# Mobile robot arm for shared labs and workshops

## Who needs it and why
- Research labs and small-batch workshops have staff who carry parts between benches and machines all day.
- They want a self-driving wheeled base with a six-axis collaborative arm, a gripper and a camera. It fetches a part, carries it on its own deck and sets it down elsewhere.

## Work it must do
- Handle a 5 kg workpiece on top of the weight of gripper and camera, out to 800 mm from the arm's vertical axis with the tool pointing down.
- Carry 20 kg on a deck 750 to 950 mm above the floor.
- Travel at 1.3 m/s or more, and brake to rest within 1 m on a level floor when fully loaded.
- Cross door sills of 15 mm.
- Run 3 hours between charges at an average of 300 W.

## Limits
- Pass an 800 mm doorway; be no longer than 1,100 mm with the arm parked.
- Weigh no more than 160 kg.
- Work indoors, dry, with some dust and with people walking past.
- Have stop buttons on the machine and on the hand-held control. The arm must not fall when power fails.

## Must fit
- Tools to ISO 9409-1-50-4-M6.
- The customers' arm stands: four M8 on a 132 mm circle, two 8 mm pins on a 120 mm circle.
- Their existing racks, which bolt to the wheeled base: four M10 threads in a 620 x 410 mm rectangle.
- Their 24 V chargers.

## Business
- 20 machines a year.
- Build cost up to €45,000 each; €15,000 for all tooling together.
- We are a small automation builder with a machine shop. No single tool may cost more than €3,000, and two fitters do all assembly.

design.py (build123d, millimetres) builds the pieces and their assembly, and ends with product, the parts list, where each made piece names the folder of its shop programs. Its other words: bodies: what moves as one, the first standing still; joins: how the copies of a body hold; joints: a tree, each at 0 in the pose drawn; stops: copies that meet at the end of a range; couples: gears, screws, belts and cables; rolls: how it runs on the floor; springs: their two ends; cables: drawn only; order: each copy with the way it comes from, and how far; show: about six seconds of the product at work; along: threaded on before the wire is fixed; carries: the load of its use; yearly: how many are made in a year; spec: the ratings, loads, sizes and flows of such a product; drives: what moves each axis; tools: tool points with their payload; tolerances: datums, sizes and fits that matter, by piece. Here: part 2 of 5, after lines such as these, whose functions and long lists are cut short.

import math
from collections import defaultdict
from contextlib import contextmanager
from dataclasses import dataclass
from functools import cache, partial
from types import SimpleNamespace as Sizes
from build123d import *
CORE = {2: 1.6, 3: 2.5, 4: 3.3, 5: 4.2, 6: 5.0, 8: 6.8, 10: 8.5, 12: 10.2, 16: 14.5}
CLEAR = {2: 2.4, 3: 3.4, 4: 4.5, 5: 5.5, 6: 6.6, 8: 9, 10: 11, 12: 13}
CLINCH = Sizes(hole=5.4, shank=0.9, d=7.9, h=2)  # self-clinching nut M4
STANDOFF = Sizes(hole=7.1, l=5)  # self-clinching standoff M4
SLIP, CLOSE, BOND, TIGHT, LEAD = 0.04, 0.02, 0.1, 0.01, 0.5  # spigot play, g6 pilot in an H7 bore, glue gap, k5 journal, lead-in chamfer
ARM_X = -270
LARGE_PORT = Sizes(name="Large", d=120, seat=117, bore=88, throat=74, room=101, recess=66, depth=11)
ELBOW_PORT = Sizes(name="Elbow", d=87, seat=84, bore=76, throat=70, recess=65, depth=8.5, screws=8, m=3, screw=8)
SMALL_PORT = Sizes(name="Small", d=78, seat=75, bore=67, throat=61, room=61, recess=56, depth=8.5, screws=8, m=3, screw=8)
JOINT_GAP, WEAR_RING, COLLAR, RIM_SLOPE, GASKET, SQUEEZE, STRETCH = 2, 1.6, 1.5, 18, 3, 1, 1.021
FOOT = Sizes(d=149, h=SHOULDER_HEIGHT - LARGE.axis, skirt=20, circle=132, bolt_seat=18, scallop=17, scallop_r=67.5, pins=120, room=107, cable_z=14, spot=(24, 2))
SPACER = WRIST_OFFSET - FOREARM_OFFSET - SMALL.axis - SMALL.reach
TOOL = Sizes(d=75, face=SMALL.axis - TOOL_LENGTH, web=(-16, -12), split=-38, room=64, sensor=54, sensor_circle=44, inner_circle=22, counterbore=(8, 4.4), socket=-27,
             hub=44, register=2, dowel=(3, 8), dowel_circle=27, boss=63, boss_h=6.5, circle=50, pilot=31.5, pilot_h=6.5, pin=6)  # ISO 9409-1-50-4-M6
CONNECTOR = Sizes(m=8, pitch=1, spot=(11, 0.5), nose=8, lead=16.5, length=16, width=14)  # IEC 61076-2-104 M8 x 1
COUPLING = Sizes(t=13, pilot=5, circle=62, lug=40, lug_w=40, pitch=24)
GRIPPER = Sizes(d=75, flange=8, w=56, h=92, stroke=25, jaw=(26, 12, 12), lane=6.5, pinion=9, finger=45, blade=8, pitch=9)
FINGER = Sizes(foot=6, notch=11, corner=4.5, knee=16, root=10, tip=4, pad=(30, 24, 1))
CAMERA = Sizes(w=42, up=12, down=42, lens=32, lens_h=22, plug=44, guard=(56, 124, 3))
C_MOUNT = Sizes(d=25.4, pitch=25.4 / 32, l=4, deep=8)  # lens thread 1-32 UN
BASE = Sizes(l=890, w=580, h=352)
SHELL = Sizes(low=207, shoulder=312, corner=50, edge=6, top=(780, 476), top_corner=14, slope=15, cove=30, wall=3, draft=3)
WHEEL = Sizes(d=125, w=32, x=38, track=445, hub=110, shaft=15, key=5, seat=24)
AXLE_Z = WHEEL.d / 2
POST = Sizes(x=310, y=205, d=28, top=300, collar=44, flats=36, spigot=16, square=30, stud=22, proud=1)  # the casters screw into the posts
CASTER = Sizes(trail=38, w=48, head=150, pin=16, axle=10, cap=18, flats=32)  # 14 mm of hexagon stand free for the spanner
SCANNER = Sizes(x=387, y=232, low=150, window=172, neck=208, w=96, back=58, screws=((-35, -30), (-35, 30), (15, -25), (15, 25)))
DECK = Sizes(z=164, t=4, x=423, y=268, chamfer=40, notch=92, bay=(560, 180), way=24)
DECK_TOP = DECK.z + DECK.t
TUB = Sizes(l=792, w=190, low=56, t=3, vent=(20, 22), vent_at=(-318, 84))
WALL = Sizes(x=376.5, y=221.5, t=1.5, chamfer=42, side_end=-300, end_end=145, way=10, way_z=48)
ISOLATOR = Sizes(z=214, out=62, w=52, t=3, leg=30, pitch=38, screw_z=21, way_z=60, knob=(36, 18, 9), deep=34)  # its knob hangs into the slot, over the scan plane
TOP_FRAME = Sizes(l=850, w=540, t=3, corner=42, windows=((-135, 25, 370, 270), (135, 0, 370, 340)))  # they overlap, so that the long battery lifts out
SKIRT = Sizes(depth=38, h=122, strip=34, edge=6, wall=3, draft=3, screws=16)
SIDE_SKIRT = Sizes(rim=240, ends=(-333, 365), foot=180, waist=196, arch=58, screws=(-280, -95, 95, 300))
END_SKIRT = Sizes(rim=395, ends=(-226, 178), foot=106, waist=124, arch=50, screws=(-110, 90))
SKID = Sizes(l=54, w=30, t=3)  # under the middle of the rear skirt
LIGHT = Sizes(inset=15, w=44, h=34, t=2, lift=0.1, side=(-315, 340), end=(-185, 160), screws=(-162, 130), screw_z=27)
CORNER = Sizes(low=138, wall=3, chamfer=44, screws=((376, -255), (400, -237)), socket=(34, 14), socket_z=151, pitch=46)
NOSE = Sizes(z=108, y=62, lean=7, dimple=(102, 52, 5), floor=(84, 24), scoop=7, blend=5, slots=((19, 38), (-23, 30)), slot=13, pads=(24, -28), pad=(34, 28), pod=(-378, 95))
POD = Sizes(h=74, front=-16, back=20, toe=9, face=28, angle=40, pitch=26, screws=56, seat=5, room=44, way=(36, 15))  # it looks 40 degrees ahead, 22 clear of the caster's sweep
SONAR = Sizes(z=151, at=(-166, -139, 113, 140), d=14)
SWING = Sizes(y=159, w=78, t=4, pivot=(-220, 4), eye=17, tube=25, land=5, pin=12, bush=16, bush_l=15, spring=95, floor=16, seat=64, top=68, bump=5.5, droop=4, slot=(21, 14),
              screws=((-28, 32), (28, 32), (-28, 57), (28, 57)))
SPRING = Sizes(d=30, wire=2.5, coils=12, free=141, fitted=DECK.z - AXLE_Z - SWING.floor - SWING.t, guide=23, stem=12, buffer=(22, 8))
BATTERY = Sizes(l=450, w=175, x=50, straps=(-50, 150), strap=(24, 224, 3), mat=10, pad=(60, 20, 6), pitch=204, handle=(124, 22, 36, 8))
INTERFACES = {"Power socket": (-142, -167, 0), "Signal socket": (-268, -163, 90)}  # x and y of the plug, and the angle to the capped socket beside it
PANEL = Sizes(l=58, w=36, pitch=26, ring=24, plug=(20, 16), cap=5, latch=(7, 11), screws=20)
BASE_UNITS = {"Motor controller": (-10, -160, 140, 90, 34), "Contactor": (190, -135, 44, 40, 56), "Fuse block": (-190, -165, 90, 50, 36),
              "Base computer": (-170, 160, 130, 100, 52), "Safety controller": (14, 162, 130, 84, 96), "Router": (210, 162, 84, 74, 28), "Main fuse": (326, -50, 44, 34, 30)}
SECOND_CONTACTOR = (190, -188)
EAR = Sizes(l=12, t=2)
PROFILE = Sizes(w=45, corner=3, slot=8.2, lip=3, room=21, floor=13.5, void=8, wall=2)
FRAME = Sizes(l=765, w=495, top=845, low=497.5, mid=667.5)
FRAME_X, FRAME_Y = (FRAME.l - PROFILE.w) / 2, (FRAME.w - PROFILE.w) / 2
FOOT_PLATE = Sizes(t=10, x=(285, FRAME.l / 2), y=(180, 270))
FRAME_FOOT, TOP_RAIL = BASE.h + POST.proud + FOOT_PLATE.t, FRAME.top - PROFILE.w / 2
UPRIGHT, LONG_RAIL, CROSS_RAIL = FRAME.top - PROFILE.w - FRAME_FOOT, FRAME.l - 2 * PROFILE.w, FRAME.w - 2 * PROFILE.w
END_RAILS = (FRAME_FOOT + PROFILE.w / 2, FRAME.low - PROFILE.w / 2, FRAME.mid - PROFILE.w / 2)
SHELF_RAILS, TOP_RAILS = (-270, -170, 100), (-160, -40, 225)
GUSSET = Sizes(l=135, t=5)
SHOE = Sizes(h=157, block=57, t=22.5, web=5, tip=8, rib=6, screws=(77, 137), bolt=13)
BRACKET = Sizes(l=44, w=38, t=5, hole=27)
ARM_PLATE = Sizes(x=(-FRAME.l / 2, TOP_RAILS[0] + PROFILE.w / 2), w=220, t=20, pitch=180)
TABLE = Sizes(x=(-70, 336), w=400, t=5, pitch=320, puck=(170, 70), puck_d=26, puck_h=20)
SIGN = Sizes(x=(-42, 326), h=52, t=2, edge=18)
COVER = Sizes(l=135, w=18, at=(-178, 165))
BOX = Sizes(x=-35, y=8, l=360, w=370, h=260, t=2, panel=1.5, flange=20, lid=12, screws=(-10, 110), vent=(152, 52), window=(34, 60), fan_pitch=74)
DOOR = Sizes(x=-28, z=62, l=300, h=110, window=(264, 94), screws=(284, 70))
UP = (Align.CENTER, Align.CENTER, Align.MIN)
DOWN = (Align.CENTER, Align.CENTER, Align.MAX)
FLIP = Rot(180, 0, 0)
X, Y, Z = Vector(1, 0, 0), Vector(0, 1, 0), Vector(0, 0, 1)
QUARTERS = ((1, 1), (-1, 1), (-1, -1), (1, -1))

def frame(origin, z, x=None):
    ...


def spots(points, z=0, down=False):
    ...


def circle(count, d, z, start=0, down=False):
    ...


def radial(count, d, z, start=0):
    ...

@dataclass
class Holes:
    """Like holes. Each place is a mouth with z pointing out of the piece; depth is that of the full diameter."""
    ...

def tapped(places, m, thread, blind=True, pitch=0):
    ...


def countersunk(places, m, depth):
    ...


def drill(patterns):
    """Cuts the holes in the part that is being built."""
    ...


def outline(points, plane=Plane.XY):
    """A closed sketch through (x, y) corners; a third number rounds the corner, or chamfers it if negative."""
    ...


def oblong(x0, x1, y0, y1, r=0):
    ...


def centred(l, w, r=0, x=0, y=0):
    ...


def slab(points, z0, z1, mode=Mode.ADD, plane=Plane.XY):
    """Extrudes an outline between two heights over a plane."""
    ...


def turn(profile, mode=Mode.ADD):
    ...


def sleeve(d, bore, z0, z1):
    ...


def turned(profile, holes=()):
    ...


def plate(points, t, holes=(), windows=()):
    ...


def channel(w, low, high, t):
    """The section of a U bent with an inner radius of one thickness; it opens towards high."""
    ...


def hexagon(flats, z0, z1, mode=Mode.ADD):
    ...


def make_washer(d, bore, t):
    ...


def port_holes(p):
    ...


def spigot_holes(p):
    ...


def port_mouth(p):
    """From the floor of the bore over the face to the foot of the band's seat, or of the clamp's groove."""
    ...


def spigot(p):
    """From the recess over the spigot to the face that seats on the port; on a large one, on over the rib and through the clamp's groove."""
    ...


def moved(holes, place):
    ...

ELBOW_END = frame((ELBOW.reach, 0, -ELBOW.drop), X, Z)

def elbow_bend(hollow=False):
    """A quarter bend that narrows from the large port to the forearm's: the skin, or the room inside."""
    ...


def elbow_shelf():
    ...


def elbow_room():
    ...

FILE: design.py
def make_elbow():
    with BuildPart() as elbow:
        add(elbow_bend())
        add(elbow_room(), mode=Mode.SUBTRACT)
        add(elbow_shelf())
        drill([port_holes(LARGE_PORT)])
        add(ELBOW_END * turned(port_mouth(ELBOW_PORT), [port_holes(ELBOW_PORT)]))
    return elbow.part


SPACER_END = Pos(0, 0, -SPACER)


def spacer_profile():
    p = SMALL_PORT
    return [(p.recess, -p.depth), *port_mouth(p), (p.d, -p.depth), (p.d, JOINT_GAP - SPACER), (p.seat, JOINT_GAP - SPACER), (p.seat, -SPACER),
            *[(d, z - SPACER, *edge) for d, z, *edge in spigot(p)[::-1]]]


def spacer_holes():
    return [port_holes(SMALL_PORT), moved(spigot_holes(SMALL_PORT), SPACER_END)]


def make_wrist_spacer():
    return turned(spacer_profile(), spacer_holes())


TOOL_SPOT = radial(1, TOOL.d, TOOL.socket, 90)[0]
TOOL_SOCKET = TOOL_SPOT * Pos(0, 0, -CONNECTOR.spot[1])


def sensor_dowel(d, z, down=False):
    return circle(1, d, z, 90, down)


def tool_housing_profile():
    """An H7 register under the web centres the force sensor."""
    low, high = TOOL.web
    return [(16, high, -LEAD), (SMALL_PORT.bore, high), *port_mouth(SMALL_PORT)[1:-1], (TOOL.d, TOOL.split + 0.5, -0.3), (TOOL.room, TOOL.split + 0.5),
            (TOOL.room, low - TOOL.register), (TOOL.sensor, low - TOOL.register, -0.3), (TOOL.sensor, low), (16, low)]


def tool_housing_holes():
    low, high = TOOL.web
    return [port_holes(SMALL_PORT), Holes(circle(6, TOOL.sensor_circle, high), CLEAR[3], high - low), Holes(sensor_dowel(TOOL.sensor_circle, high), TOOL.dowel[0], high - low, ream=True),
            Holes([TOOL_SPOT], *CONNECTOR.spot, flat=True), tapped([TOOL_SOCKET], CONNECTOR.m, 5.5, blind=False, pitch=CONNECTOR.pitch)]


def make_tool_housing():
    return turned(tool_housing_profile(), tool_housing_holes())


def sensor_holes():
    return [tapped(circle(6, TOOL.sensor_circle, TOOL.web[0]), 3, 7), tapped(circle(6, TOOL.inner_circle, TOOL.split, down=True), 4, 8.5)]


def make_force_sensor():
    """Body and tool-side hub are g6 pilots, each with a radial slot for its dowel."""
    low, high, body, hub = TOOL.split, TOOL.web[0], TOOL.sensor - CLOSE, TOOL.hub - CLOSE
    with BuildPart() as sensor:
        turn([(0, low), (hub, low, -LEAD), (hub, low + 3), (body, low + 3), (body, high, -LEAD), (0, high)])
        drill(sensor_holes())
        for place in sensor_dowel(TOOL.sensor_circle, high) + sensor_dowel(TOOL.dowel_circle, low, down=True):
            with BuildSketch(Plane(place.position, x_dir=Y, z_dir=Plane(place).z_dir)):
                SlotCenterToCenter(0.6, TOOL.dowel[0] + CLOSE)
            extrude(amount=-5, mode=Mode.SUBTRACT)
    return sensor.part


def tool_flange_profile():
    """A ring on its back, bored H7, centres it on the sensor's hub."""
    step, ring, top = TOOL.face + TOOL.boss_h, TOOL.hub + 8, TOOL.split + TOOL.register
    return [(0, TOOL.split), (TOOL.hub, TOOL.split), (TOOL.hub, top, -0.3), (ring, top, -0.3), (ring, TOOL.split), (TOOL.d, TOOL.split, -0.3), (TOOL.d, step, -1.5),
            (TOOL.boss, step), (TOOL.boss, TOOL.face, -LEAD), (TOOL.pilot, TOOL.face, -LEAD), (TOOL.pilot, TOOL.face + TOOL.pilot_h), (0, TOOL.face + TOOL.pilot_h)]


def tool_flange_holes():
    """The screws into the force sensor lie under the floor of the centring recess."""
    floor = TOOL.face + TOOL.pilot_h
    inner = circle(6, TOOL.inner_circle, floor, down=True)
    return [tapped(circle(4, TOOL.circle, TOOL.face, 45, down=True), 6, 9), Holes(circle(1, TOOL.circle, TOOL.face, 90, down=True), TOOL.pin, 7, point=True, ream=True),
            Holes(inner, *TOOL.counterbore, flat=True), Holes(inner, CLEAR[4], TOOL.split - floor),
            Holes(sensor_dowel(TOOL.dowel_circle, floor, down=True), TOOL.dowel[0], TOOL.split - floor, ream=True)]


def make_tool_flange():
    return turned(tool_flange_profile(), tool_flange_holes())


def make_tool_socket():
    m, nose = CONNECTOR.m, CONNECTOR.nose
    return turned([(0, -6), (m, -6), (m, 0), (10, 0), (10, 2), (m, 2), (m, nose), (6, nose), (6, 5), (0, 5)])


def make_tool_plug():
    """An angled Y plug under its coupling nut: one lead goes on to the gripper, the other aside to the camera."""
    c = CONNECTOR
    with BuildPart() as plug:
        turn([(c.m, 3), (10, 3, -0.3), (10, 11, -0.3), (7, 11), (7, c.lead), (0, c.lead), (0, c.nose), (c.m, c.nose)])
        slab(oblong(-c.width / 2, c.length, -c.width / 2, c.width / 2, 4), c.lead - 4.5, c.lead + 4.5)
    return plug.part


# ======== Gripper and camera; z = 0 is the tool face for the coupling, and the coupling's underside for the rest

def camera_screws():
    return [frame((-COUPLING.lug, side * COUPLING.pitch / 2, -COUPLING.t / 2), -X) for side in (-1, 1)]


def gripper_screws(z):
    return [p for start in (70, 110) for p in circle(2, COUPLING.circle, z, start, down=True)]


def coupling_holes():
    under = circle(4, TOOL.circle, -COUPLING.t, 45, down=True)
    return [Holes(under, CLEAR[6], COUPLING.t), Holes(under, 11, 8, flat=True), Holes(circle(1, TOOL.circle, 0, 90), TOOL.pin + 0.1, 7, point=True),
            tapped(gripper_screws(-COUPLING.t), 4, COUPLING.t, blind=False), tapped(camera_screws(), 4, 11.5)]


def coupling_outline():
    with BuildSketch() as sketch:
        Circle(GRIPPER.d / 2)
        RectangleRounded(COUPLING.lug, COUPLING.lug_w, 2, align=(Align.MAX, Align.CENTER))
        fillet([v for v in sketch.vertices() if abs(abs(v.Y) - COUPLING.lug_w / 2) < 0.01 and v.X > 3 - COUPLING.lug], 9)
    return sketch.sketch


def make_coupling():
    with BuildPart() as coupling:
        extrude(coupling_outline(), -COUPLING.t)
        turn([(0, 0), (TOOL.pilot - SLIP, 0), (TOOL.pilot - SLIP, COUPLING.pilot, -LEAD), (0, COUPLING.pilot)])
        drill(coupling_holes())
    return coupling.part


def jaw_section(play=0):
    """Across the lane: a block with a tongue on its outer side."""
    _, w, h = GRIPPER.jaw
    inner, outer, low = GRIPPER.lane - w / 2, GRIPPER.lane + w / 2 + play, -GRIPPER.h
    return [(inner - play, low - 1), (outer, low - 1), (outer, low + 4 - play), (outer + 3, low + 4 - play), (outer + 3, low + h + play), (inner - play, low + h + play)]


def rack_section(play=0):
    top = GRIPPER.jaw[2] - GRIPPER.h
    return oblong(GRIPPER.pinion / 2 + 0.1 - play, GRIPPER.pinion / 2 + 4 + play, top - 1, top + 5 + play)


JAW_END = GRIPPER.stroke + GRIPPER.blade


def make_gripper_pinion(play=0):
    low = GRIPPER.jaw[2] - GRIPPER.h + 0.5 - play
    return turned([(0, low), (GRIPPER.pinion + 2 * play, low), (GRIPPER.pinion + 2 * play, low + 16 + 2 * play), (0, low + 16 + 2 * play)])


def make_gripper_body():
    with BuildPart() as lane:
        slab(jaw_section(0.05), JAW_END - GRIPPER.jaw[0] - GRIPPER.stroke, JAW_END, plane=Plane.YZ)
        slab(rack_section(0.05), -JAW_END - 1, JAW_END + 1, plane=Plane.YZ)
    with BuildPart() as body:
        turn([(0, 0), (GRIPPER.d, 0, -1), (GRIPPER.d, -50), (GRIPPER.d - 2, -51), (GRIPPER.d, -52), (GRIPPER.d, -GRIPPER.h, -1), (0, -GRIPPER.h)])
        for side in (-1, 1):
            slab([(side * y, z) for y, z in ((24, -GRIPPER.flange), (50, -GRIPPER.flange), (50, -GRIPPER.h), (19, -GRIPPER.h), (24, -62))], -50, 50, Mode.SUBTRACT, Plane.YZ)
        with Locations(Rot(0, 0, 0), Rot(0, 0, 180)):
            add(lane.part, mode=Mode.SUBTRACT)
        add(make_gripper_pinion(0.15), mode=Mode.SUBTRACT)
        drill([Holes(gripper_screws(-GRIPPER.flange), CLEAR[4], GRIPPER.flange)])
    return body.part


def finger_screws(z):
    return spots([(GRIPPER.stroke - 5 - k * GRIPPER.pitch, GRIPPER.lane) for k in (0, 1)], z, down=True)


def jaw_holes():
    return [tapped(finger_screws(-GRIPPER.h - 1), 4, 8)]


def make_jaw():
    with BuildPart() as jaw:
        slab(jaw_section(), JAW_END - GRIPPER.jaw[0], JAW_END, plane=Plane.YZ)
        slab(rack_section(), -GRIPPER.blade, JAW_END, plane=Plane.YZ)
        drill(jaw_holes())
    return jaw.part


FINGER_TOP, FINGER_HEEL, FINGER_FACE = -GRIPPER.h - 1, JAW_END - GRIPPER.jaw[0], GRIPPER.stroke + FINGER.pad[2]
FINGER_LANE = (GRIPPER.lane - GRIPPER.jaw[1] / 2, GRIPPER.lane + GRIPPER.jaw[1] / 2)


def finger_outline():
    """Across, and down from the jaw; the other finger's foot passes through the notch."""
    near, half = FINGER_LANE
    return [(near, 0), (half, 0), (half, GRIPPER.finger, 2), (-half, GRIPPER.finger, 2), (-half, FINGER.notch, 2), (near, FINGER.notch, FINGER.corner)]


def make_finger():
    back, tip, foot = FINGER_FACE + FINGER.root, FINGER_TOP - GRIPPER.finger, FINGER_TOP - FINGER.foot
    with BuildPart() as finger:
        slab([(FINGER_HEEL, FINGER_TOP), (back, FINGER_TOP), (back, FINGER_TOP - FINGER.knee), (FINGER_FACE + FINGER.tip, tip), (FINGER_FACE, tip), (FINGER_FACE, foot), (FINGER_HEEL, foot)],
             -FINGER_LANE[1], FINGER_LANE[1], plane=Plane.XZ)
        slab(finger_outline(), -back, 0, Mode.INTERSECT, Plane((0, 0, FINGER_TOP), x_dir=Y, z_dir=-X))
        drill(finger_holes())
    return finger.part


def finger_holes():
    return [Holes([s * FLIP for s in finger_screws(FINGER_TOP)], CLEAR[4], FINGER.foot)]


def make_pad(l, w, t):
    return plate(centred(l, w, 2), t)


def make_camera():
    """z = 0 is the level of its two screws; it looks down."""
    with BuildPart() as camera:
        slab(centred(CAMERA.w, CAMERA.w, 5), -CAMERA.down, CAMERA.up)
        drill([Holes(spots([(0, 0)], -CAMERA.down, down=True), C_MOUNT.d, C_MOUNT.deep)])
        drill([Holes([frame((-CAMERA.w / 2, side * COUPLING.pitch / 2, 0), -X) for side in (-1, 1)], CLEAR[4], CAMERA.w)])
    return camera.part


def make_camera_back():
    with BuildPart() as back:
        slab(centred(CAMERA.w - 4, CAMERA.w - 4, 5), CAMERA.up, CAMERA.up + CAMERA.plug)
        chamfer(back.edges().group_by(Axis.Z)[-1], 2)
    return back.part


def make_lens():
    top, end = -CAMERA.down, -CAMERA.down - CAMERA.lens_h
    return turned([(0, top + C_MOUNT.l), (C_MOUNT.d, top + C_MOUNT.l), (C_MOUNT.d, top), (CAMERA.lens - 4, top), (CAMERA.lens - 4, top - 5), (CAMERA.lens, top - 5), (CAMERA.lens, end, -1), (CAMERA.lens - 6, end), (CAMERA.lens - 10, end + 3), (0, end + 3)])


def make_camera_guard():
    w, h, t = CAMERA.guard
    top = CAMERA.up + CAMERA.plug
    return plate(oblong(-w / 2, w / 2, top - h, top, 6), t, [Holes(spots([(-COUPLING.pitch / 2, 0), (COUPLING.pitch / 2, 0)], t), CLEAR[4], t)])


# ======== Base: welded chassis

HALF_TURN = (Rot(0, 0, 0), Rot(0, 0, 180))
POSTS = [(sx * POST.x, sy * POST.y) for sx, sy in QUARTERS]
SCANNERS = [half * Pos(SCANNER.x, SCANNER.y) * Rot(0, 0, 45) for half in HALF_TURN]
SPRINGS = [(WHEEL.x + SWING.spring, side * SWING.y) for side in (-1, 1)]
STRAP_SCREWS = [(x, side * BATTERY.pitch / 2) for x in BATTERY.straps for side in (-1, 1)]
LEDGE = DECK_TOP + SKIRT.wall
SIDE_FRAME = frame((0, -SIDE_SKIRT.rim, LEDGE), -Y, X)
END_FRAME = frame((END_SKIRT.rim, 0, LEDGE), X, Y)
LEAN = Rot(-SKIRT.draft, 0, 0)  # a skirt leans by its draft, so that its ledge lies level
NOSE_FRAME = frame((-TUB.l / 2 - TUB.t, 0, NOSE.z), -X, -Y)
DEPTH_CAMERAS = [Pos(side * NOSE.y, 0) * Rot(0, 0, -side * NOSE.lean) for side in (-1, 1)]
PODS = [frame((NOSE.pod[0], side * TUB.w / 2, NOSE.pod[1]), side * Y, side * Z) for side in (-1, 1)]  # y runs rearward
DECK_WAYS = [(-105, -117), (-85, 117), (350, -135), (350, 120)]  # cable holes


def ears(length):
    return [(side * (length + EAR.l) / 2, 0) for side in (-1, 1)]


def unit_screws(units):
    return [(x + dx, y) for x, y, length, *_ in units for dx, _ in ears(length)]


def ledge_screws(skirt, lift=0):
    """In the skirt's level frame."""
    return [frame((x, lift, SKIRT.screws), Y) for x in skirt.screws]


def deck_holes():
    ledge = [tuple((half * at * s).position)[:2] for half in HALF_TURN for at, skirt in ((SIDE_FRAME, SIDE_SKIRT), (END_FRAME, END_SKIRT)) for s in ledge_screws(skirt)]
    corners = [(side * x, side * y) for side in (1, -1) for x, y in CORNER.screws]
    units = unit_screws([*BASE_UNITS.values(), (*SECOND_CONTACTOR, BASE_UNITS["Contactor"][2])])
    return [tapped(spots(ledge + corners + units + STRAP_SCREWS, DECK.t), 4, DECK.t, blind=False)]


def make_chassis_deck(drilled=True):
    x, y, n = DECK.x, DECK.y, DECK.notch
    half = [(x - DECK.chamfer, -y), (x, DECK.chamfer - y), (x, y - n, 3), (x - n + 39, y - n, 10), (x - n, y - n + 39, 10), (x - n, y, 3)]
    cut = [Holes(spots(POSTS, DECK.t), CLEAR[12], DECK.t), Holes(spots(SPRINGS, DECK.t), CLEAR[8], DECK.t), Holes(spots(DECK_WAYS, DECK.t), DECK.way, DECK.t)]
    return plate(half + [(-px, -py, *r) for px, py, *r in half], DECK.t, cut + deck_holes() * drilled, [centred(*DECK.bay, 10)])


def pod_screws(z=0):
    return spots([(-POD.screws / 2, 0), (POD.screws / 2, 0)], z)


def tub_holes():
    return [Holes([pod * s * FLIP for pod in PODS for s in pod_screws(-TUB.t)], CLINCH.hole, TUB.t)]


def make_tub(drilled=True):
    with BuildPart() as tub:
        slab(channel(TUB.w, TUB.low, DECK.z, TUB.t), -TUB.l / 2, TUB.l / 2, plane=Plane.YZ)
        for pod in PODS:
            slab(centred(*POD.way, 4, 0, POD.back - SKIRT.wall - POD.way[1] / 2), -TUB.t, 0, Mode.SUBTRACT, Plane(pod))
        slab(centred(*TUB.vent, 2, *TUB.vent_at), -TUB.w / 2, TUB.w / 2, Mode.SUBTRACT, ACROSS)
        drill(tub_holes() * drilled)
    return tub.part


def nose_screws(z=0):
    return spots([(0, -22.5), (0, 22.5)], z, down=True)


def make_end_plate():
    """One blank closes both ends of the tub: at the nose it carries the cameras and the charging pads, at the tail its holes vent the battery."""
    seats = [Pos(0, 0, TUB.t) * at for at in (*DEPTH_CAMERAS, Pos())]
    low, high = TUB.low - NOSE.z, DECK.z - NOSE.z
    return plate([(-TUB.w / 2, high), (-TUB.w / 2, low, 2 * TUB.t), (TUB.w / 2, low, 2 * TUB.t), (TUB.w / 2, high)], TUB.t,
                 [Holes([at * s for at in seats for s in nose_screws(-TUB.t)], CLEAR[4], TUB.t), Holes(seats, 16, TUB.t)])


ISOLATOR_SEAT = frame((WALL.x - WALL.chamfer / 2, WALL.chamfer / 2 - WALL.y, ISOLATOR.z), Z, X - Y)  # x runs out to the corner
ISOLATOR_PLACE = ISOLATOR_SEAT * Pos(ISOLATOR.out, 0) * FLIP
ISOLATOR_WAYS = [ISOLATOR_SEAT * frame((0, y, ISOLATOR.way_z), X) for y in (8, -8)]
LIGHT_WAYS = [frame((80, -WALL.y, LEDGE + WALL.way_z), -Y, X), frame((WALL.x, 0, LEDGE + WALL.way_z), X, Y)]


def isolator_screws(x):
    return [frame((x, side * ISOLATOR.pitch / 2, ISOLATOR.screw_z), X) for side in (-1, 1)]


def diffuser_screws(z):
    """In the end skirt's level frame."""
    return spots([(x, LIGHT.screw_z) for x in LIGHT.screws], z)


def wall_holes():
    return [Holes([ISOLATOR_SEAT * s * FLIP for s in isolator_screws(-WALL.t)], CLINCH.hole, WALL.t), Holes([END_FRAME * s for s in diffuser_screws(WALL.x - END_SKIRT.rim)], STANDOFF.hole, WALL.t)]


def make_isolator_bracket():
    s, t = ISOLATOR, ISOLATOR.t
    with BuildPart() as bracket:
        slab([(s.out + 20, 0), (0, 0, 2 * t), (0, s.leg), (t, s.leg), (t, t, t), (s.out + 20, t)], -s.w / 2, s.w / 2, plane=ACROSS)
        fillet(bracket.edges().filter_by(Axis.Z).group_by(Axis.X)[-1], 20)
        drill([Holes([Pos(s.out, 0, t)], 22.4, t), Holes(isolator_screws(t), CLEAR[4], t)])
    return bracket.part


def make_bay_wall(drilled=True):
    x, y, t, c = WALL.x, WALL.y, WALL.t, WALL.chamfer
    shift = t * math.tan(math.pi / 8)
    with BuildPart() as wall:
        slab([(WALL.side_end, -y), (x - c, -y, 2 * t), (x, c - y, 2 * t), (x, WALL.end_end), (x - t, WALL.end_end), (x - t, c - y + shift, t), (x - c - shift, t - y, t), (WALL.side_end, t - y)],
             DECK_TOP, POST.top - 1)
        drill([Holes(LIGHT_WAYS + ISOLATOR_WAYS, WALL.way, t)] + wall_holes() * drilled)
    return wall.part


def post_profile():
    return [(0, DECK_TOP), (POST.d, DECK_TOP, -LEAD), (POST.d, POST.top, -LEAD), (0, POST.top)]


def post_holes():
    return [tapped([Pos(0, 0, POST.top), Pos(0, 0, DECK_TOP) * FLIP], 12, POST.stud)]


def make_load_post():
    return turned(post_profile(), post_holes())


PAD_TOP, PAD_LOW = BASE.h + POST.proud, BASE.h - SHELL.wall
SPIGOT_TOP = PAD_TOP - 0.5
POST_RELIEF = (9.4, POST.top + TOP_FRAME.t - 4, POST.top + TOP_FRAME.t)  # DIN 76


def post_head_profile():
    relief, end, seat = POST_RELIEF
    return [(0, seat - POST.stud), (12, seat - POST.stud, -1.2), (12, end), (relief, end), (relief, seat), (POST.d, seat), (POST.d, PAD_LOW - 12), (POST.collar, PAD_LOW - 4),
            (POST.collar, PAD_LOW), (POST.spigot, PAD_LOW), (POST.spigot, SPIGOT_TOP, -LEAD), (0, SPIGOT_TOP)]


def post_head_holes():
    return [tapped([Pos(0, 0, SPIGOT_TOP)], 10, 20)]


def spanner_flats():
    return centred(POST.collar + 4, POST.flats, 3)


def make_post_head():
    """It stays under the shell, and so may stop at any angle when it is tightened by its flats."""
    with BuildPart() as head:
        turn(post_head_profile())
        slab(spanner_flats(), DECK_TOP, PAD_TOP, Mode.INTERSECT)
        drill(post_head_holes())
    return head.part


def make_post_pad():
    """It turns on the post head's spigot to suit the shell's window, until the frame's screw clamps it."""
    t = PAD_TOP - PAD_LOW
    return plate(centred(POST.square, POST.square, 3), t, [Holes([Pos(0, 0, t)], POST.spigot + 0.3, t)])


def make_top_frame():
    t = TOP_FRAME.t
    sockets = [(x, y) for x, y, *_ in INTERFACES.values()]
    holes = [Holes(spots(POSTS, t), CLEAR[12], t), Holes([at * s for at in SCANNERS for s in spots(SCANNER.screws, t)], CLEAR[5], t),
             Holes([panel_place(piece) * s for piece in INTERFACES for s in socket_screws()], CLEAR[4], t), Holes(spots(sockets, t), 20, t)]
    return plate(centred(TOP_FRAME.l, TOP_FRAME.w, TOP_FRAME.corner), t, holes, [centred(l, w, 30, x, y) for x, y, l, w in TOP_FRAME.windows])


def make_battery_mat():
    return plate(centred(BATTERY.l - 20, 150, 10), BATTERY.mat, windows=[centred(BATTERY.l - 50, 120, 4)])


def make_battery_strap():
    w, l, t = BATTERY.strap
    return plate(centred(w, l, 4), t, [Holes(spots([(0, -BATTERY.pitch / 2), (0, BATTERY.pitch / 2)], t), CLEAR[4], t)])


# ======== Base: sprung wheel drives, about the axle in the swing arm's middle plane

ACROSS = Plane((0, 0, 0), x_dir=X, z_dir=-Y)


def make_swing_arm():
    """Two cheeks bent up from the spring's seat. The welded pivot tube and the gear case, screwed to both, close them to a frame that doesn't twist."""
    (px, pz), eye, half = SWING.pivot, SWING.eye, SWING.w / 2
    x0, x1, bent = SWING.spring - SWING.seat / 2, SWING.spring + SWING.seat / 2, SWING.floor + 3 * SWING.t
    cheek = [(px - eye, pz - eye, 16), (px + 30, pz - eye, 30), (-45, 20, 30), (x0 - 20, 20, 4), (x0 - 10, bent, 4), (x1, bent), (x1, 52, 10), (45, SWING.top, 10), (-45, SWING.top, 10), (px - eye, pz + eye, 16)]
    with BuildPart() as arm:
        slab(channel(SWING.w, SWING.floor, bent, SWING.t), x0, x1, plane=Plane.YZ)
        for y in (-half, half - SWING.t):
            slab(cheek, y, y + SWING.t, plane=ACROSS)
        with BuildSketch(Plane((SWING.spring, 0, SWING.floor))):  # for the spring guide
            SlotOverall(*SWING.slot)
        extrude(amount=SWING.t, mode=Mode.SUBTRACT)
        drill([Holes([frame((sx, half, sz), Y) for sx, sz in SWING.screws], CLEAR[6], SWING.w), Holes([frame((px, half, pz), Y)], SWING.tube + 0.1, SWING.w)])
    return arm.part


PIVOT_L = SWING.w + 2 * SWING.land  # the tube stands out of both cheeks for its fillet welds


def pivot_tube_holes():
    return [Holes([Pos(0, 0, PIVOT_L / 2)], SWING.bush, PIVOT_L, ream=True)]


def make_pivot_tube():
    return turned(sleeve(SWING.tube, SWING.bush, -PIVOT_L / 2, PIVOT_L / 2))


BUSH_FLANGE = 1.5
HANGER = Sizes(t=6, root=64, eye=16, play=0.5)
HANGER_W = PIVOT_L + 2 * (BUSH_FLANGE + HANGER.play + HANGER.t)  # over a pair of them


def hanger_holes():
    return [Holes([Pos(0, 0, HANGER.t)], SWING.pin, HANGER.t, ream=True)]


def make_hanger(drilled=True):
    """About its eye, with y up."""
    top, root, eye = DECK.z - AXLE_Z - SWING.pivot[1], HANGER.root / 2, HANGER.eye
    return plate([(-root, top), (-eye, -eye, 14), (eye, -eye, 14), (root, top)], HANGER.t, hanger_holes() * drilled)


def make_bush():
    return turned([(SWING.pin, -SWING.bush_l), (SWING.bush + 0.03, -SWING.bush_l, -0.3), (SWING.bush + 0.03, 0), (22, 0), (22, BUSH_FLANGE), (SWING.pin, BUSH_FLANGE)])


PIN_GROOVE = (9, -HANGER_W - 2.3, -HANGER_W - 1)  # DIN 6799


def pivot_pin_profile():
    d, (groove, z0, z1) = SWING.pin - 0.05, PIN_GROOVE
    return [(0, z0 - 3), (d, z0 - 3, -1), (d, z0), (groove, z0), (groove, z1), (d, z1), (d, 0), (19, 0), (19, 4, -LEAD), (0, 4)]


def make_pivot_pin():
    return turned(pivot_pin_profile())


BUMP, DROOP = (round((SWING.spring - SWING.pivot[0] + SPRING.buffer[0] / 2) * math.tan(math.radians(angle)), 1) for angle in (SWING.bump, SWING.droop))
GUIDE_END = -SPRING.fitted - SWING.t - DROOP


def spring_guide_profile():
    """The rubber buffer under its shoulder is the bump stop, after 21 mm at the wheel; the washer on its end is the droop stop, after 15."""
    shoulder = BUMP + SPRING.buffer[1] - SPRING.fitted
    return [(0, 0), (SPRING.guide, 0, -LEAD), (SPRING.guide, shoulder, -LEAD), (SPRING.stem, shoulder), (SPRING.stem, GUIDE_END, -LEAD), (0, GUIDE_END)]


def make_bump_buffer():
    d, h = SPRING.buffer
    return make_washer(d, SPRING.stem + BOND, h)


def spring_guide_holes():
    return [tapped([Pos()], 8, 15), tapped([Pos(0, 0, GUIDE_END) * FLIP], 6, 13)]


def make_spring_guide():
    return turned(spring_guide_profile(), spring_guide_holes())


def make_wheel_spring():
    return turned(sleeve(SPRING.d, SPRING.d - 2 * SPRING.wire, 0, SPRING.fitted))


WHEEL_SEAT = (WHEEL.track - WHEEL.w) / 2 - SWING.y  # from the swing arm's middle plane to the hub's inner face
MOTOR = Sizes(d=64, z=31, end=-150, case=(80, 66))


def wheel_frame(side):
    """z runs outward along the axle from the hub's inner face."""
    return frame((0, side * WHEEL_SEAT, 0), side * Y, X)


def gearmotor_holes():
    return [tapped([frame((x, side * (SWING.w / 2 - SWING.t), z), side * Y) for side in (-1, 1) for x, z in SWING.screws], 6, 11)]


def make_gearmotor(side):
    (l, h), face = MOTOR.case, SWING.w / 2 - SWING.t
    with BuildPart() as motor:
        slab([(-22, -17, 12), (22, -17, 12), (l / 2, 18, 10), (l / 2, h, 6), (-l / 2, h, 6), (-l / 2, 18, 10)], -face, face, plane=ACROSS)
        add(frame((0, 0, MOTOR.z), -X) * turned([(0, 30), (MOTOR.d, 30), (MOTOR.d, -MOTOR.end, -2), (50, -MOTOR.end), (50, 24 - MOTOR.end, 3), (0, 24 - MOTOR.end)]))
        drill([*gearmotor_holes(), Holes([frame((0, side * face, 0), side * Y)], 20.1, 50)])
    return motor.part


KEY = Sizes(l=18, z=12, depth=3)  # DIN 6885 5 x 5 x 18


def make_key():
    with BuildPart() as key:
        with BuildSketch(Plane((WHEEL.shaft / 2 - KEY.depth, 0, KEY.z), x_dir=Z, z_dir=X)):
            SlotOverall(KEY.l, WHEEL.key)
        extrude(amount=WHEEL.key)
    return key.part


def wheel_shaft_holes():
    return [tapped([Pos(0, 0, WHEEL.seat - 0.5)], 6, 13)]


def make_wheel_shaft():
    inside, d = SWING.w / 2 - SWING.t - 50 - WHEEL_SEAT + 0.05, WHEEL.shaft - 0.02
    with BuildPart() as shaft:
        turn([(0, inside), (20, inside), (20, 0), (d, 0), (d, WHEEL.seat - 0.5, -LEAD), (0, WHEEL.seat - 0.5)])
        add(make_key(), mode=Mode.SUBTRACT)
        drill(wheel_shaft_holes())
    return shaft.part


KEYWAY = WHEEL.shaft / 2 + 2.3


def hub_profile():
    return [(WHEEL.shaft, 0, -LEAD), (WHEEL.hub, 0, -1), (WHEEL.hub, WHEEL.w, -1), (WHEEL.hub - 12, WHEEL.w), (WHEEL.hub - 24, WHEEL.seat), (WHEEL.shaft, WHEEL.seat)]


def make_wheel_hub():
    with BuildPart() as hub:
        turn(hub_profile())
        slab(oblong(0, KEYWAY, -WHEEL.key / 2, WHEEL.key / 2), 0, WHEEL.w, Mode.SUBTRACT)
    return hub.part


def tyre_profile():
    return [(WHEEL.hub + BOND, 0, -1), (WHEEL.d, 0, 5), (WHEEL.d, WHEEL.w, 5), (WHEEL.hub + BOND, WHEEL.w, -1)]


def make_tyre():
    return turned(tyre_profile())


# ======== Base: casters, on the floor about the swivel axis

def make_caster_stem():
    top, low = DECK.z, CASTER.head - 18
    with BuildPart() as stem:
        turn([(0, low), (CASTER.pin + 8, low), (CASTER.pin + 8, low + 6), (CASTER.pin, low + 6), (CASTER.pin, top - 1), (12, top - 1), (12, top + POST.stud, -1), (0, top + POST.stud)])
        hexagon(CASTER.flats, CASTER.head + 0.05, top)
    return stem.part


def make_caster_fork():
    t, low = CASTER.trail, CASTER.head - 18
    with BuildPart() as fork:
        slab([(-26, CASTER.head), (-26, 128, 30), (t - 26, 92, 50), (t - 20, AXLE_Z - 20, 17), (t + 20, AXLE_Z - 20, 17), (t + 24, 112, 40), (26, 137), (26, CASTER.head)], -CASTER.w / 2, CASTER.w / 2, plane=ACROSS)
        fillet([e for e in fork.edges() if abs(e.center().Y) > 1 and e.center().Z < CASTER.head - 1], 4)
        turn([(0, 0), (150, 0), (150, 95), (CASTER.w - 1, 137, 12), (CASTER.w - 1, CASTER.head, 2), (0, CASTER.head)], Mode.INTERSECT)
        with Locations(frame((t, 0, AXLE_Z), Y)):
            Cylinder(CASTER.cap / 2, CASTER.w + 2)
            Cylinder(WHEEL.d / 2 + 3, WHEEL.w + 2, mode=Mode.SUBTRACT)
            Cylinder(CASTER.axle / 2, CASTER.w)
        turn([(0, low - 0.05), (CASTER.pin + 8.1, low - 0.05), (CASTER.pin + 8.1, low + 6.05), (CASTER.pin + 0.1, low + 6.05), (CASTER.pin + 0.1, CASTER.head), (0, CASTER.head)], Mode.SUBTRACT)
    return fork.part


def make_caster_wheel():
    half = [(CASTER.axle + 0.1, WHEEL.w / 2 + 0.9), (24, WHEEL.w / 2 + 0.9), (98, WHEEL.w / 2 - 1), (100, WHEEL.w / 2 - 3), (102, WHEEL.w / 2), (WHEEL.d, WHEEL.w / 2, 10)]
    return turned(half + [(d, -z, *r) for d, z, *r in half[::-1]])


# ======== Base: shell, skirts and light band

def shell_body(wall=0, below=0):
    """The shell's outer shape, or with wall its inner one; below lengthens it past the rim."""
    rise, flare = BASE.h - SHELL.shoulder, below * math.tan(math.radians(SHELL.draft)) - wall
    spread = (rise + wall) * math.tan(math.radians(SHELL.slope)) - wall / math.cos(math.radians(SHELL.slope))
    with BuildPart() as body:
        with BuildSketch(Plane.XY.offset(SHELL.low - below)):
            RectangleRounded(BASE.l + 2 * flare, BASE.w + 2 * flare, SHELL.corner + flare)
        extrude(amount=SHELL.shoulder - wall - SHELL.low + below, taper=SHELL.draft)
        fillet(body.edges().group_by(Axis.Z)[-1], SHELL.edge - wall)
        with BuildSketch(Plane.XY.offset(SHELL.shoulder - wall)):
            RectangleRounded(SHELL.top[0] + 2 * spread, SHELL.top[1] + 2 * spread, SHELL.top_corner + spread)
        extrude(amount=rise, taper=SHELL.slope)
        fillet(body.edges().group_by(Axis.Z)[-1], SHELL.edge - wall)
        fillet(body.faces().filter_by(Plane.XY).sort_by(Axis.Z)[1].inner_wires()[0].edges(), SHELL.cove + wall)
    return body.part


def shell_windows():
    panels = [[(*tuple(at(panel_place(piece), x, y))[:2], r) for x, y, r in centred(PANEL.l + 3, PANEL.w + 3, 4, PANEL.pitch / 2)] for piece in INTERFACES]
    return [centred(POST.square + 2, POST.square + 2, 4, x, y) for x, y in POSTS] + panels


def make_top_shell():
    with BuildPart() as shell:
        add(shell_body())
        add(shell_body(SHELL.wall, 1), mode=Mode.SUBTRACT)
        for window in shell_windows():
            slab(window, BASE.h - 10, BASE.h, Mode.SUBTRACT)
    return shell.part


def skirt_body(s, wall=0, below=0, nose=False):
    """A skirt's outer shape, or with wall its inner one, longer than it is trimmed. y = 0 is the ledge, z runs outward from the rim."""
    inset = wall - below * math.tan(math.radians(SKIRT.draft))
    x0, x1 = s.ends[0] - 25, s.ends[1] + 25
    face = outline([(x0, 0, 12), (x0, -SKIRT.strip, 12), (-s.waist, -SKIRT.strip, s.arch), (-s.foot, -SKIRT.h, 12), (s.foot, -SKIRT.h, 12), (s.waist, -SKIRT.strip, s.arch), (x1, -SKIRT.strip, 12), (x1, 0, 12)])
    with BuildPart() as body:
        with BuildSketch(Plane.XY.offset(-below)):
            add(face)
            if inset:
                offset(amount=-inset)
        extrude(amount=SKIRT.depth - wall + below)
        draft([f for f in body.faces() if abs(f.normal_at().Z) < 0.5], Plane.XY.offset(-below), SKIRT.draft)
        fillet(body.edges().group_by(Axis.Z)[-1], SKIRT.edge - wall)
        if nose:
            for side, camera in zip((-1, 1), DEPTH_CAMERAS):  # each dimple runs out in a long slope toward the middle
                mouth, grown = Pos(0, NOSE.z - LEDGE, SKIRT.depth - wall) * camera, wall / 2
                for (l, w, *_), place in ((NOSE.dimple, Pos(-side * NOSE.scoop, 0)), (NOSE.floor, Pos(0, 0, -NOSE.dimple[2]))):
                    with BuildSketch(Plane(mouth * place)):
                        SlotOverall(l + grown, w + grown, rotation=90)
                loft(ruled=True, mode=Mode.SUBTRACT)
            front = body.faces().filter_by(Plane.XY).sort_by(Axis.Z)[-1]
            fillet([edge for rim in front.inner_wires() for edge in rim.edges()], NOSE.blend - wall)
    return body.part


def skirt_holes(s):
    return [Holes([LEAN.inverse() * at for at in ledge_screws(s, 0.5)], 6, SKIRT.wall + 1)]


def nose_windows():
    with BuildSketch() as windows:
        for at in DEPTH_CAMERAS:
            for y, length in NOSE.slots:
                with Locations(Pos(0, NOSE.z - LEDGE) * at * Pos(0, y)):
                    SlotOverall(length, NOSE.slot, rotation=90)
        with Locations(*[(0, NOSE.z - LEDGE + y) for y in NOSE.pads]):
            RectangleRounded(*NOSE.pad, 4)
    return windows.sketch


def sonar_places():
    return spots([(x, SONAR.z - LEDGE) for x in SONAR.at], SKIRT.depth)


def tail_windows():
    with BuildSketch() as windows:
        with Locations(*[Pos(0, 0, -SKIRT.depth) * at for at in sonar_places()]):
            Circle(SONAR.d / 2)
    return windows.sketch


def make_skirt(s, windows=None, nose=False):
    with BuildPart() as skirt:
        add(skirt_body(s, nose=nose))
        add(skirt_body(s, SKIRT.wall, 1, nose), mode=Mode.SUBTRACT)
        slab(oblong(*s.ends, -2 * SKIRT.h, 10), 0, 2 * SKIRT.depth, Mode.INTERSECT)
        if windows:
            extrude(Pos(0, 0, SKIRT.depth) * windows, 12, dir=-Z, mode=Mode.SUBTRACT)
        drill(skirt_holes(s))
    return skirt.part


SKID_PLACE = END_FRAME * LEAN * Pos(0, -SKIRT.h) * Rot(90 - SKIRT.draft, 0, 0) * Pos(0, SKID.w / 2 + 2)


def make_skid():
    return plate(centred(SKID.l, SKID.w, 3), SKID.t)


def diffuser_section():
    """Up from the ledge, and outward from the skirt's rim."""
    a, t = -LIGHT.inset, LIGHT.t
    return [(0, a), (LIGHT.h, a), (LIGHT.h, a + t), (t, a + t), (t, a + LIGHT.w), (0, a + LIGHT.w)]


def diffuser_holes(s):
    return [Holes(ledge_screws(s, LIGHT.t) + diffuser_screws(LIGHT.t - LIGHT.inset) * (s is END_SKIRT), 5.5, LIGHT.t)]


def make_diffuser(s, ends):
    with BuildPart() as diffuser:
        slab(diffuser_section(), *ends, plane=Plane.YZ)
        drill(diffuser_holes(s))
    return diffuser.part


def make_led_strip(ends):
    x0, x1, back = ends[0] + 20, ends[1] - 20, WALL.y - SIDE_SKIRT.rim
    with BuildPart() as strip:
        slab(oblong(x0, x1, 19, 29), back, back + 1)
        with Locations(*[(x, 24, back + 1) for x in range(x0 + 10, x1, 33)]):
            Box(5, 5, 1.6, align=UP)
    return strip.part


CORNER_X, CORNER_Y = END_SKIRT.rim + SKIRT.depth, SIDE_SKIRT.rim + SKIRT.depth
CHARGE_SOCKET = frame((CORNER_X - CORNER.chamfer / 2, CORNER.chamfer / 2 - CORNER_Y, CORNER.socket_z), X - Y, X + Y)


def charge_screws(z):
    return spots([(-CORNER.pitch / 2, 0), (CORNER.pitch / 2, 0)], z)

def make_corner_cover(socket):
    x0, y1, x, y, c, t = SIDE_SKIRT.ends[1] + 1, END_SKIRT.ends[0] - 1, CORNER_X, CORNER_Y, CORNER.chamfer, CORNER.wall
    shift = t * math.tan(math.pi / 8)
    with BuildPart() as cover:
        slab([(x0, -y), (x - c, -y, 8), (x, c - y, 8), (x, y1), (x0, y1)], CORNER.low, LEDGE + LIGHT.t)
        slab([(x0, t - y), (x - c - shift, t - y, 5), (x - t, c - y + shift, 5), (x - t, y1), (x0, y1)], CORNER.low, DECK_TOP, Mode.SUBTRACT)
        drill([Holes(spots(CORNER.screws, LEDGE + LIGHT.t), 4.8, 6)])
        if socket:
            with Locations(*[CHARGE_SOCKET * s for s in charge_screws(-1)]):
                Cylinder(3.5, 9, align=DOWN)
            slab(centred(*CORNER.socket, 2), -t, 0, Mode.SUBTRACT, Plane(CHARGE_SOCKET))
            drill([Holes([CHARGE_SOCKET * s for s in charge_screws(0)], 2.3, 10)])
    return cover.part


# ======== Base: bought sensors and electrics

def make_charge_socket():
    l, w = CORNER.socket
    with BuildPart() as socket:
        slab(centred(CORNER.pitch + 8, w + 4, 3), 0, 2)
        slab(centred(l - 0.6, w - 0.6, 2), -16, 0)
        drill([Holes(charge_screws(2), 3.2, 2), Holes(spots([(-10, 0), (0, 0), (10, 0)], 2), 6, 10)])
    return socket.part


def scanner_holes():
    return [tapped(spots(SCANNER.screws, POST.top), 5, 10)]


def make_scanner_body():
    r = SCANNER.w / 2
    with BuildPart() as scanner:
        slab([(-SCANNER.back, -r, 4), (r, -r, r - 1), (r, r, r - 1), (-SCANNER.back, r, 4)], SCANNER.neck, POST.top)
        drill(scanner_holes())
    return scanner.part


def make_scanner_head():
    low = SCANNER.low
    return turned([(0, low), (102, low, 1), (102, low + 3), (94, low + 4), (94, SCANNER.window, 2), (88, SCANNER.window), (66, SCANNER.neck), (0, SCANNER.neck)])


def nose_unit_holes():
    return [tapped(nose_screws(), 4, 8)]


def make_depth_camera():
    with BuildPart() as camera:
        slab(centred(25, 90, 10), 0, 25)
        drill([*nose_unit_holes(), Holes(spots([(0, 28), (0, 10), (0, -24)], 25), 9, 0.6)])
    return camera.part


def make_charging_pads():
    with BuildPart() as pads:
        slab(centred(44, 88, 4), 0, 24)
        for y in NOSE.pads:
            slab(centred(NOSE.pad[0] + 4, NOSE.pad[1] + 2, 3, 0, y), 24, 31)
        drill(nose_unit_holes())
    return pads.part


POD_FACE = Pos(0, POD.front, POD.toe) * Rot(POD.angle, 0, 0) * Pos(0, POD.face / 2)
POD_SENSORS = [POD_FACE * Pos(side * POD.pitch / 2, 0) for side in (-1, 1)]


def make_sonar_pod():
    """A hollow wedge, open to the tub; two sensors snap into its slanted face."""
    _, *peak = at(POD_FACE, 0, POD.face / 2)
    wedge = [(POD.front, 0), (POD.back, 0), tuple(peak), (POD.front, POD.toe)]
    with BuildPart() as pod:
        slab(wedge, -POD.room / 2 - SKIRT.wall, POD.room / 2 + SKIRT.wall, plane=Plane.YZ)
        offset(amount=-SKIRT.wall, openings=pod.faces().sort_by(Axis.Z)[0], kind=Kind.INTERSECTION)
        for side in (-1, 1):
            slab(wedge, *sorted((side * POD.room / 2, side * POD.h / 2)), plane=Plane.YZ)
        fillet(pod.edges().filter_by(Axis.X).sort_by(Axis.Z)[-1], 2)
        drill([Holes(pod_screws(POD.seat), 4.8, POD.seat), Holes(pod_screws(peak[1]), 8.5, peak[1] - POD.seat), Holes(POD_SENSORS, SONAR.d, SKIRT.wall)])
    return pod.part


def make_sonar():
    d, back = SONAR.d - 0.2, -SKIRT.wall - 0.05
    return turned([(0, -16), (d - 1, -16), (d + 1, back - 1), (d + 1, back), (d, back), (d, 0), (20, 0), (20, 1.5, -LEAD), (13, 1.5), (12, 0.5), (0, 0.5)])


def panel_place(piece, z=0):
    x, y, angle = INTERFACES[piece]
    return Pos(x, y, z) * Rot(0, 0, angle)


def socket_screws(z=0):
    return spots([(PANEL.pitch, side * PANEL.screws / 2) for side in (-1, 1)], z, down=True)


def socket_holes():
    return [tapped(socket_screws(), 4, 9)]


SOCKET_H = BASE.h - POST.top - TOP_FRAME.t


def make_interface_socket():
    """A panel with two sockets: one holds its plug between two latches, the other is capped."""
    top, r, (plug, plug_h), (latch_w, latch_h) = SOCKET_H, PANEL.ring / 2, PANEL.plug, PANEL.latch
    with BuildPart() as socket:
        slab(centred(PANEL.l, PANEL.w, 3, PANEL.pitch / 2), 0, top)
        turn([(0, top), (PANEL.ring, top), (PANEL.ring, top + PANEL.cap), (plug, top + PANEL.cap), (plug, top + plug_h, -2), (0, top + plug_h)])
        with Locations((PANEL.pitch, 0, top)):
            Cylinder(r, PANEL.cap, align=UP)
        with Locations((PANEL.pitch, 0, top + PANEL.cap)):
            Hole(r - 4, 1)
        for side in (-1, 1):
            hook = [(1, 0), (3, 0), (3, latch_h - 2), (6, latch_h - 2), (6, latch_h), (1, latch_h)]
            slab([(side * (r + y), top + z) for y, z in hook], -latch_w / 2, latch_w / 2, plane=Plane.YZ)
        drill(socket_holes())
    return socket.part


BATTERY_Z = TUB.low + TUB.t + 0.7 * BATTERY.mat  # the straps squeeze the mat
BATTERY_H, BATTERY_POLES = DECK_TOP + BATTERY.strap[2] - BATTERY_Z, [(BATTERY.l / 2 - 25, y) for y in (-50, -10)]


def make_battery():
    with BuildPart() as battery:
        slab(centred(BATTERY.l, BATTERY.w, 8), 0, BATTERY_H)
        with Locations(*spots(BATTERY_POLES, BATTERY_H)):
            Cylinder(8, 10, align=UP)
        l, w, h, t = BATTERY.handle
        slab(channel(l, BATTERY_H + h, BATTERY_H, t), -w / 2, w / 2, plane=ACROSS)
        with Locations(*spots([(x - BATTERY.x, 0) for x in BATTERY.straps], BATTERY_H)):  # the straps lie in these grooves
            Box(BATTERY.strap[0] + 0.5, *BATTERY.strap[1:], align=DOWN, mode=Mode.SUBTRACT)
    return battery.part


def make_unit(l, w, h):
    """Boxed electronics: a case on two ears, with cooling grooves and a terminal strip on top."""
    with BuildPart() as unit:
        slab(centred(l, w, 3), 0, h - 6)
        slab(centred(l + 2 * EAR.l, min(w - 8, 40), 3), 0, EAR.t)
        slab(centred(l - 8, 12), h - 6, h)
        for y in range(12, int(w / 2) - 4, 7):
            with Locations((0, y, h - 6), (0, -y, h - 6)):
                Box(l, 3, 5, align=DOWN, mode=Mode.SUBTRACT)
        drill([Holes(spots(ears(l), EAR.t), CLEAR[5], EAR.t)])
    return unit.part


def make_panel_switch(head, high, deep, d=22):
    """A button or knob for a round panel hole: a threaded barrel with its contacts behind, a bezel and the head."""
    return turned([(0, -deep), (d - 2, -deep), (d - 2, -14), (d, -14), (d, 0), (d + 7, 0), (d + 7, 3, -1), (d - 6, 3), (d - 6, high / 2 + 1), (head, high / 2 + 1), (head, high, high / 4), (0, high)])


def make_isolator():
    """Its knob is a wing that finger and thumb turn through a quarter."""
    d, high, wing = ISOLATOR.knob
    with BuildPart() as isolator:
        add(make_panel_switch(wing, 10, ISOLATOR.deep))
        slab(centred(d, wing, 3), 3, high)
    return isolator.part


# ======== Frame: profiles run along z from 0

HALF = PROFILE.w / 2


@cache
def profile_section():
    neck, lip, floor = PROFILE.slot / 2, HALF - PROFILE.lip, HALF - PROFILE.floor
    side = [(HALF, neck), (lip, neck), (lip, PROFILE.room / 2), (floor + 3, PROFILE.room / 2), (floor, PROFILE.room / 2 - 3)]
    voids = PROFILE.w - 2 * PROFILE.wall - PROFILE.void
    with BuildSketch() as sketch:
        RectangleRounded(PROFILE.w, PROFILE.w, PROFILE.corner)
        with PolarLocations(0, 4):
            Polygon(*side, *[(x, -y) for x, y in side[::-1]], align=None, mode=Mode.SUBTRACT)
        with GridLocations(voids, voids, 2, 2):
            RectangleRounded(PROFILE.void, PROFILE.void, 1.5, mode=Mode.SUBTRACT)
        Circle(CORE[8] / 2, mode=Mode.SUBTRACT)
    return sketch.sketch


def butt_holes(places):
    """A screw sunk to the slot's floor passes through into the next profile's core."""
    return [Holes(places, 14, PROFILE.floor + 0.5, flat=True), Holes(places, CLEAR[8], PROFILE.w)] if places else []


def end_threads(length):
    return [tapped([FLIP, Pos(0, 0, length)], 8, 22, blind=False)]


def upright_holes(hand):
    """Its outer faces are +x and hand times y."""
    places = [frame((HALF, 0, z - FRAME_FOOT), X) for z in (FRAME.low, FRAME.mid)] + [frame((0, hand * HALF, z - FRAME_FOOT), hand * Y) for z in END_RAILS]
    return butt_holes(places) + end_threads(UPRIGHT)


def rail_holes(length, crossings=()):
    """Its outer face is +x."""
    return butt_holes([frame((HALF, 0, x + length / 2), X) for x in crossings]) + end_threads(length)


def make_profile(length, holes):
    with BuildPart() as member:
        extrude(profile_section(), length)
        drill(holes)
    return member.part


def slot_nut_holes(m):
    return [tapped([Pos(0, 0, -1)], m, PROFILE.lip + 7, blind=False)]


def make_slot_nut(m):
    """z = 0 is the profile's face, x runs along the slot."""
    side = [(3.9, -PROFILE.lip), (8.5, -PROFILE.lip), (8.5, -PROFILE.lip - 5.5), (6, -PROFILE.lip - 8)]
    side = [(3.9, -1), *side] if m < 6 else side
    with BuildPart() as nut:
        slab(side + [(-y, z) for y, z in side[::-1]], -10, 10, plane=Plane.YZ)
        drill(slot_nut_holes(m))
    return nut.part


GUSSET_SCREWS = [(HALF + k * PROFILE.w, HALF) for k in (1, 2)] + [(HALF, HALF + k * PROFILE.w) for k in (1, 2)]


def make_gusset():
    l, w = GUSSET.l, PROFILE.w
    return plate([(0, 0, 4), (l, 0, 4), (l, w, 4), (w, l, 4), (0, l, 4)], GUSSET.t, [Holes(spots([(HALF, HALF), *GUSSET_SCREWS], GUSSET.t), CLEAR[8], GUSSET.t)])


def bracket_screws():
    return [Pos(BRACKET.hole, 0, BRACKET.t), frame((BRACKET.t, 0, BRACKET.hole), X)]


def make_corner_bracket():
    l, w, t = BRACKET.l, BRACKET.w, BRACKET.t
    with BuildPart() as bracket:
        slab([(0, 0, -1), (l, 0), (l, t), (t, l), (0, l)], -w / 2, w / 2, plane=ACROSS)
        slab(oblong(t, l, t, l), 4 - w / 2, w / 2 - 4, Mode.SUBTRACT, ACROSS)
        drill([Holes(bracket_screws(), CLEAR[8], t)])
    return bracket.part


def foot_plate_holes(hand):
    return [countersunk(spots([(FRAME_X, hand * FRAME_Y)], down=True), 8, FOOT_PLATE.t), Holes(spots([(FRAME_X, hand * (FRAME.w / 2 + SHOE.bolt))], down=True), CLEAR[8], FOOT_PLATE.t)]


def make_foot_plate(hand, drilled=True):
    t = FOOT_PLATE.t
    cut = [Holes(spots([(POST.x, hand * POST.y)], t), CLEAR[10], t)]
    return plate(oblong(*FOOT_PLATE.x, *sorted(hand * y for y in FOOT_PLATE.y), 5), t, cut + foot_plate_holes(hand) * drilled)


def shoe_holes():
    return [Holes(spots([(x, 0) for x in SHOE.screws], SHOE.web), CLEAR[8], SHOE.web), Holes([frame((0, 0, SHOE.bolt), -X)], CLEAR[8], SHOE.block)]


def shoe_pocket():
    return oblong(SHOE.block, SHOE.h + 20, SHOE.rib - HALF, HALF - SHOE.rib, 7)


def make_leg_shoe():
    """x runs up the leg: a block below, which is bolted through the foot plate, a web between two tapering ribs above."""
    with BuildPart() as shoe:
        slab([(0, 0), (SHOE.h, 0), (SHOE.h, SHOE.tip), (SHOE.block, SHOE.t), (0, SHOE.t)], -HALF, HALF, plane=ACROSS)
        slab(shoe_pocket(), SHOE.web, SHOE.t, Mode.SUBTRACT)
        drill(shoe_holes())
    return shoe.part


def arm_plate_holes():
    t = ARM_PLATE.t
    rails = spots([(x, y) for x in (-FRAME_X, TOP_RAILS[0]) for y in (-ARM_PLATE.pitch / 2, ARM_PLATE.pitch / 2)], t)
    return [Holes(rails, CLEAR[8], t), Holes(rails, 15, 11, flat=True), tapped([Pos(ARM_X, 0) * p for p in circle(4, FOOT.circle, t, 45)], 8, t, blind=False),
            Holes([Pos(ARM_X, 0) * p for p in circle(2, FOOT.pins, t)], 8, t, ream=True)]


def arm_plate_outline():
    return oblong(*ARM_PLATE.x, -ARM_PLATE.w / 2, ARM_PLATE.w / 2, 10)


def make_arm_plate(drilled=True):
    return plate(arm_plate_outline(), ARM_PLATE.t, arm_plate_holes() * drilled)


def table_holes():
    return [countersunk(spots([(x, side * TABLE.pitch / 2) for x in TOP_RAILS[1:] for side in (-1, 1)], TABLE.t), 5, TABLE.t), tapped(spots([TABLE.puck], TABLE.t), 5, TABLE.t, blind=False)]


def make_work_deck(drilled=True):
    return plate(oblong(*TABLE.x, -TABLE.w / 2, TABLE.w / 2, 5), TABLE.t, table_holes() * drilled)


def puck_profile():
    return [(CLEAR[5], 0), (TABLE.puck_d, 0), (TABLE.puck_d, TABLE.puck_h, -5), (10, TABLE.puck_h), (10, 7), (CLEAR[5], 7)]


def make_locating_puck():
    return turned(puck_profile())


SIGN_SCREWS = spots([(SIGN.x[0] + SIGN.edge, 0), (SIGN.x[1] - SIGN.edge, 0)], SIGN.t)


def make_sign_plate():
    return plate(oblong(*SIGN.x, HALF - SIGN.h, HALF, 3), SIGN.t, [Holes(SIGN_SCREWS, CLEAR[5], SIGN.t)])


def make_slot_cover():
    neck = PROFILE.slot / 2 - 0.1
    side = [(COVER.w / 2, 3, 2), (COVER.w / 2, 0), (neck, 0), (neck, -PROFILE.lip), (neck + 0.6, -PROFILE.lip), (neck - 0.4, -PROFILE.lip - 3), (neck - 1, -PROFILE.lip - 3), (neck - 1, 1)]
    with BuildPart() as cover:
        slab(side + [(-y, *rest) for y, *rest in side[::-1]], -COVER.l / 2, COVER.l / 2, plane=Plane.YZ)
    return cover.part


# ======== Control box, on its underside

LID_SCREWS = [(sx * (BOX.l / 2 - 15), sy * (BOX.w / 2 - 13)) for sx, sy in QUARTERS]
BOX_SCREWS = [(x - BOX.x, y) for x in SHELF_RAILS[1:] for y in BOX.screws]
DOOR_PLACE, DOOR_SCREWS = frame((DOOR.x, BOX.w / 2, DOOR.z), Y, X), [(sx * DOOR.screws[0] / 2, sy * DOOR.screws[1] / 2) for sx, sy in QUARTERS]
VENTS = [frame((side * BOX.vent[0], side * BOX.w / 2, BOX.vent[1]), side * Y, X) for side in (-1, 1)]
PANELS = [frame((side * BOX.l / 2, 0, 0), X, Y) * Pos(0, 0, -BOX.panel * (side < 0)) for side in (1, -1)]


def fan_screws(z):
    return spots([(0, -BOX.fan_pitch / 2), (0, BOX.fan_pitch / 2)], z)
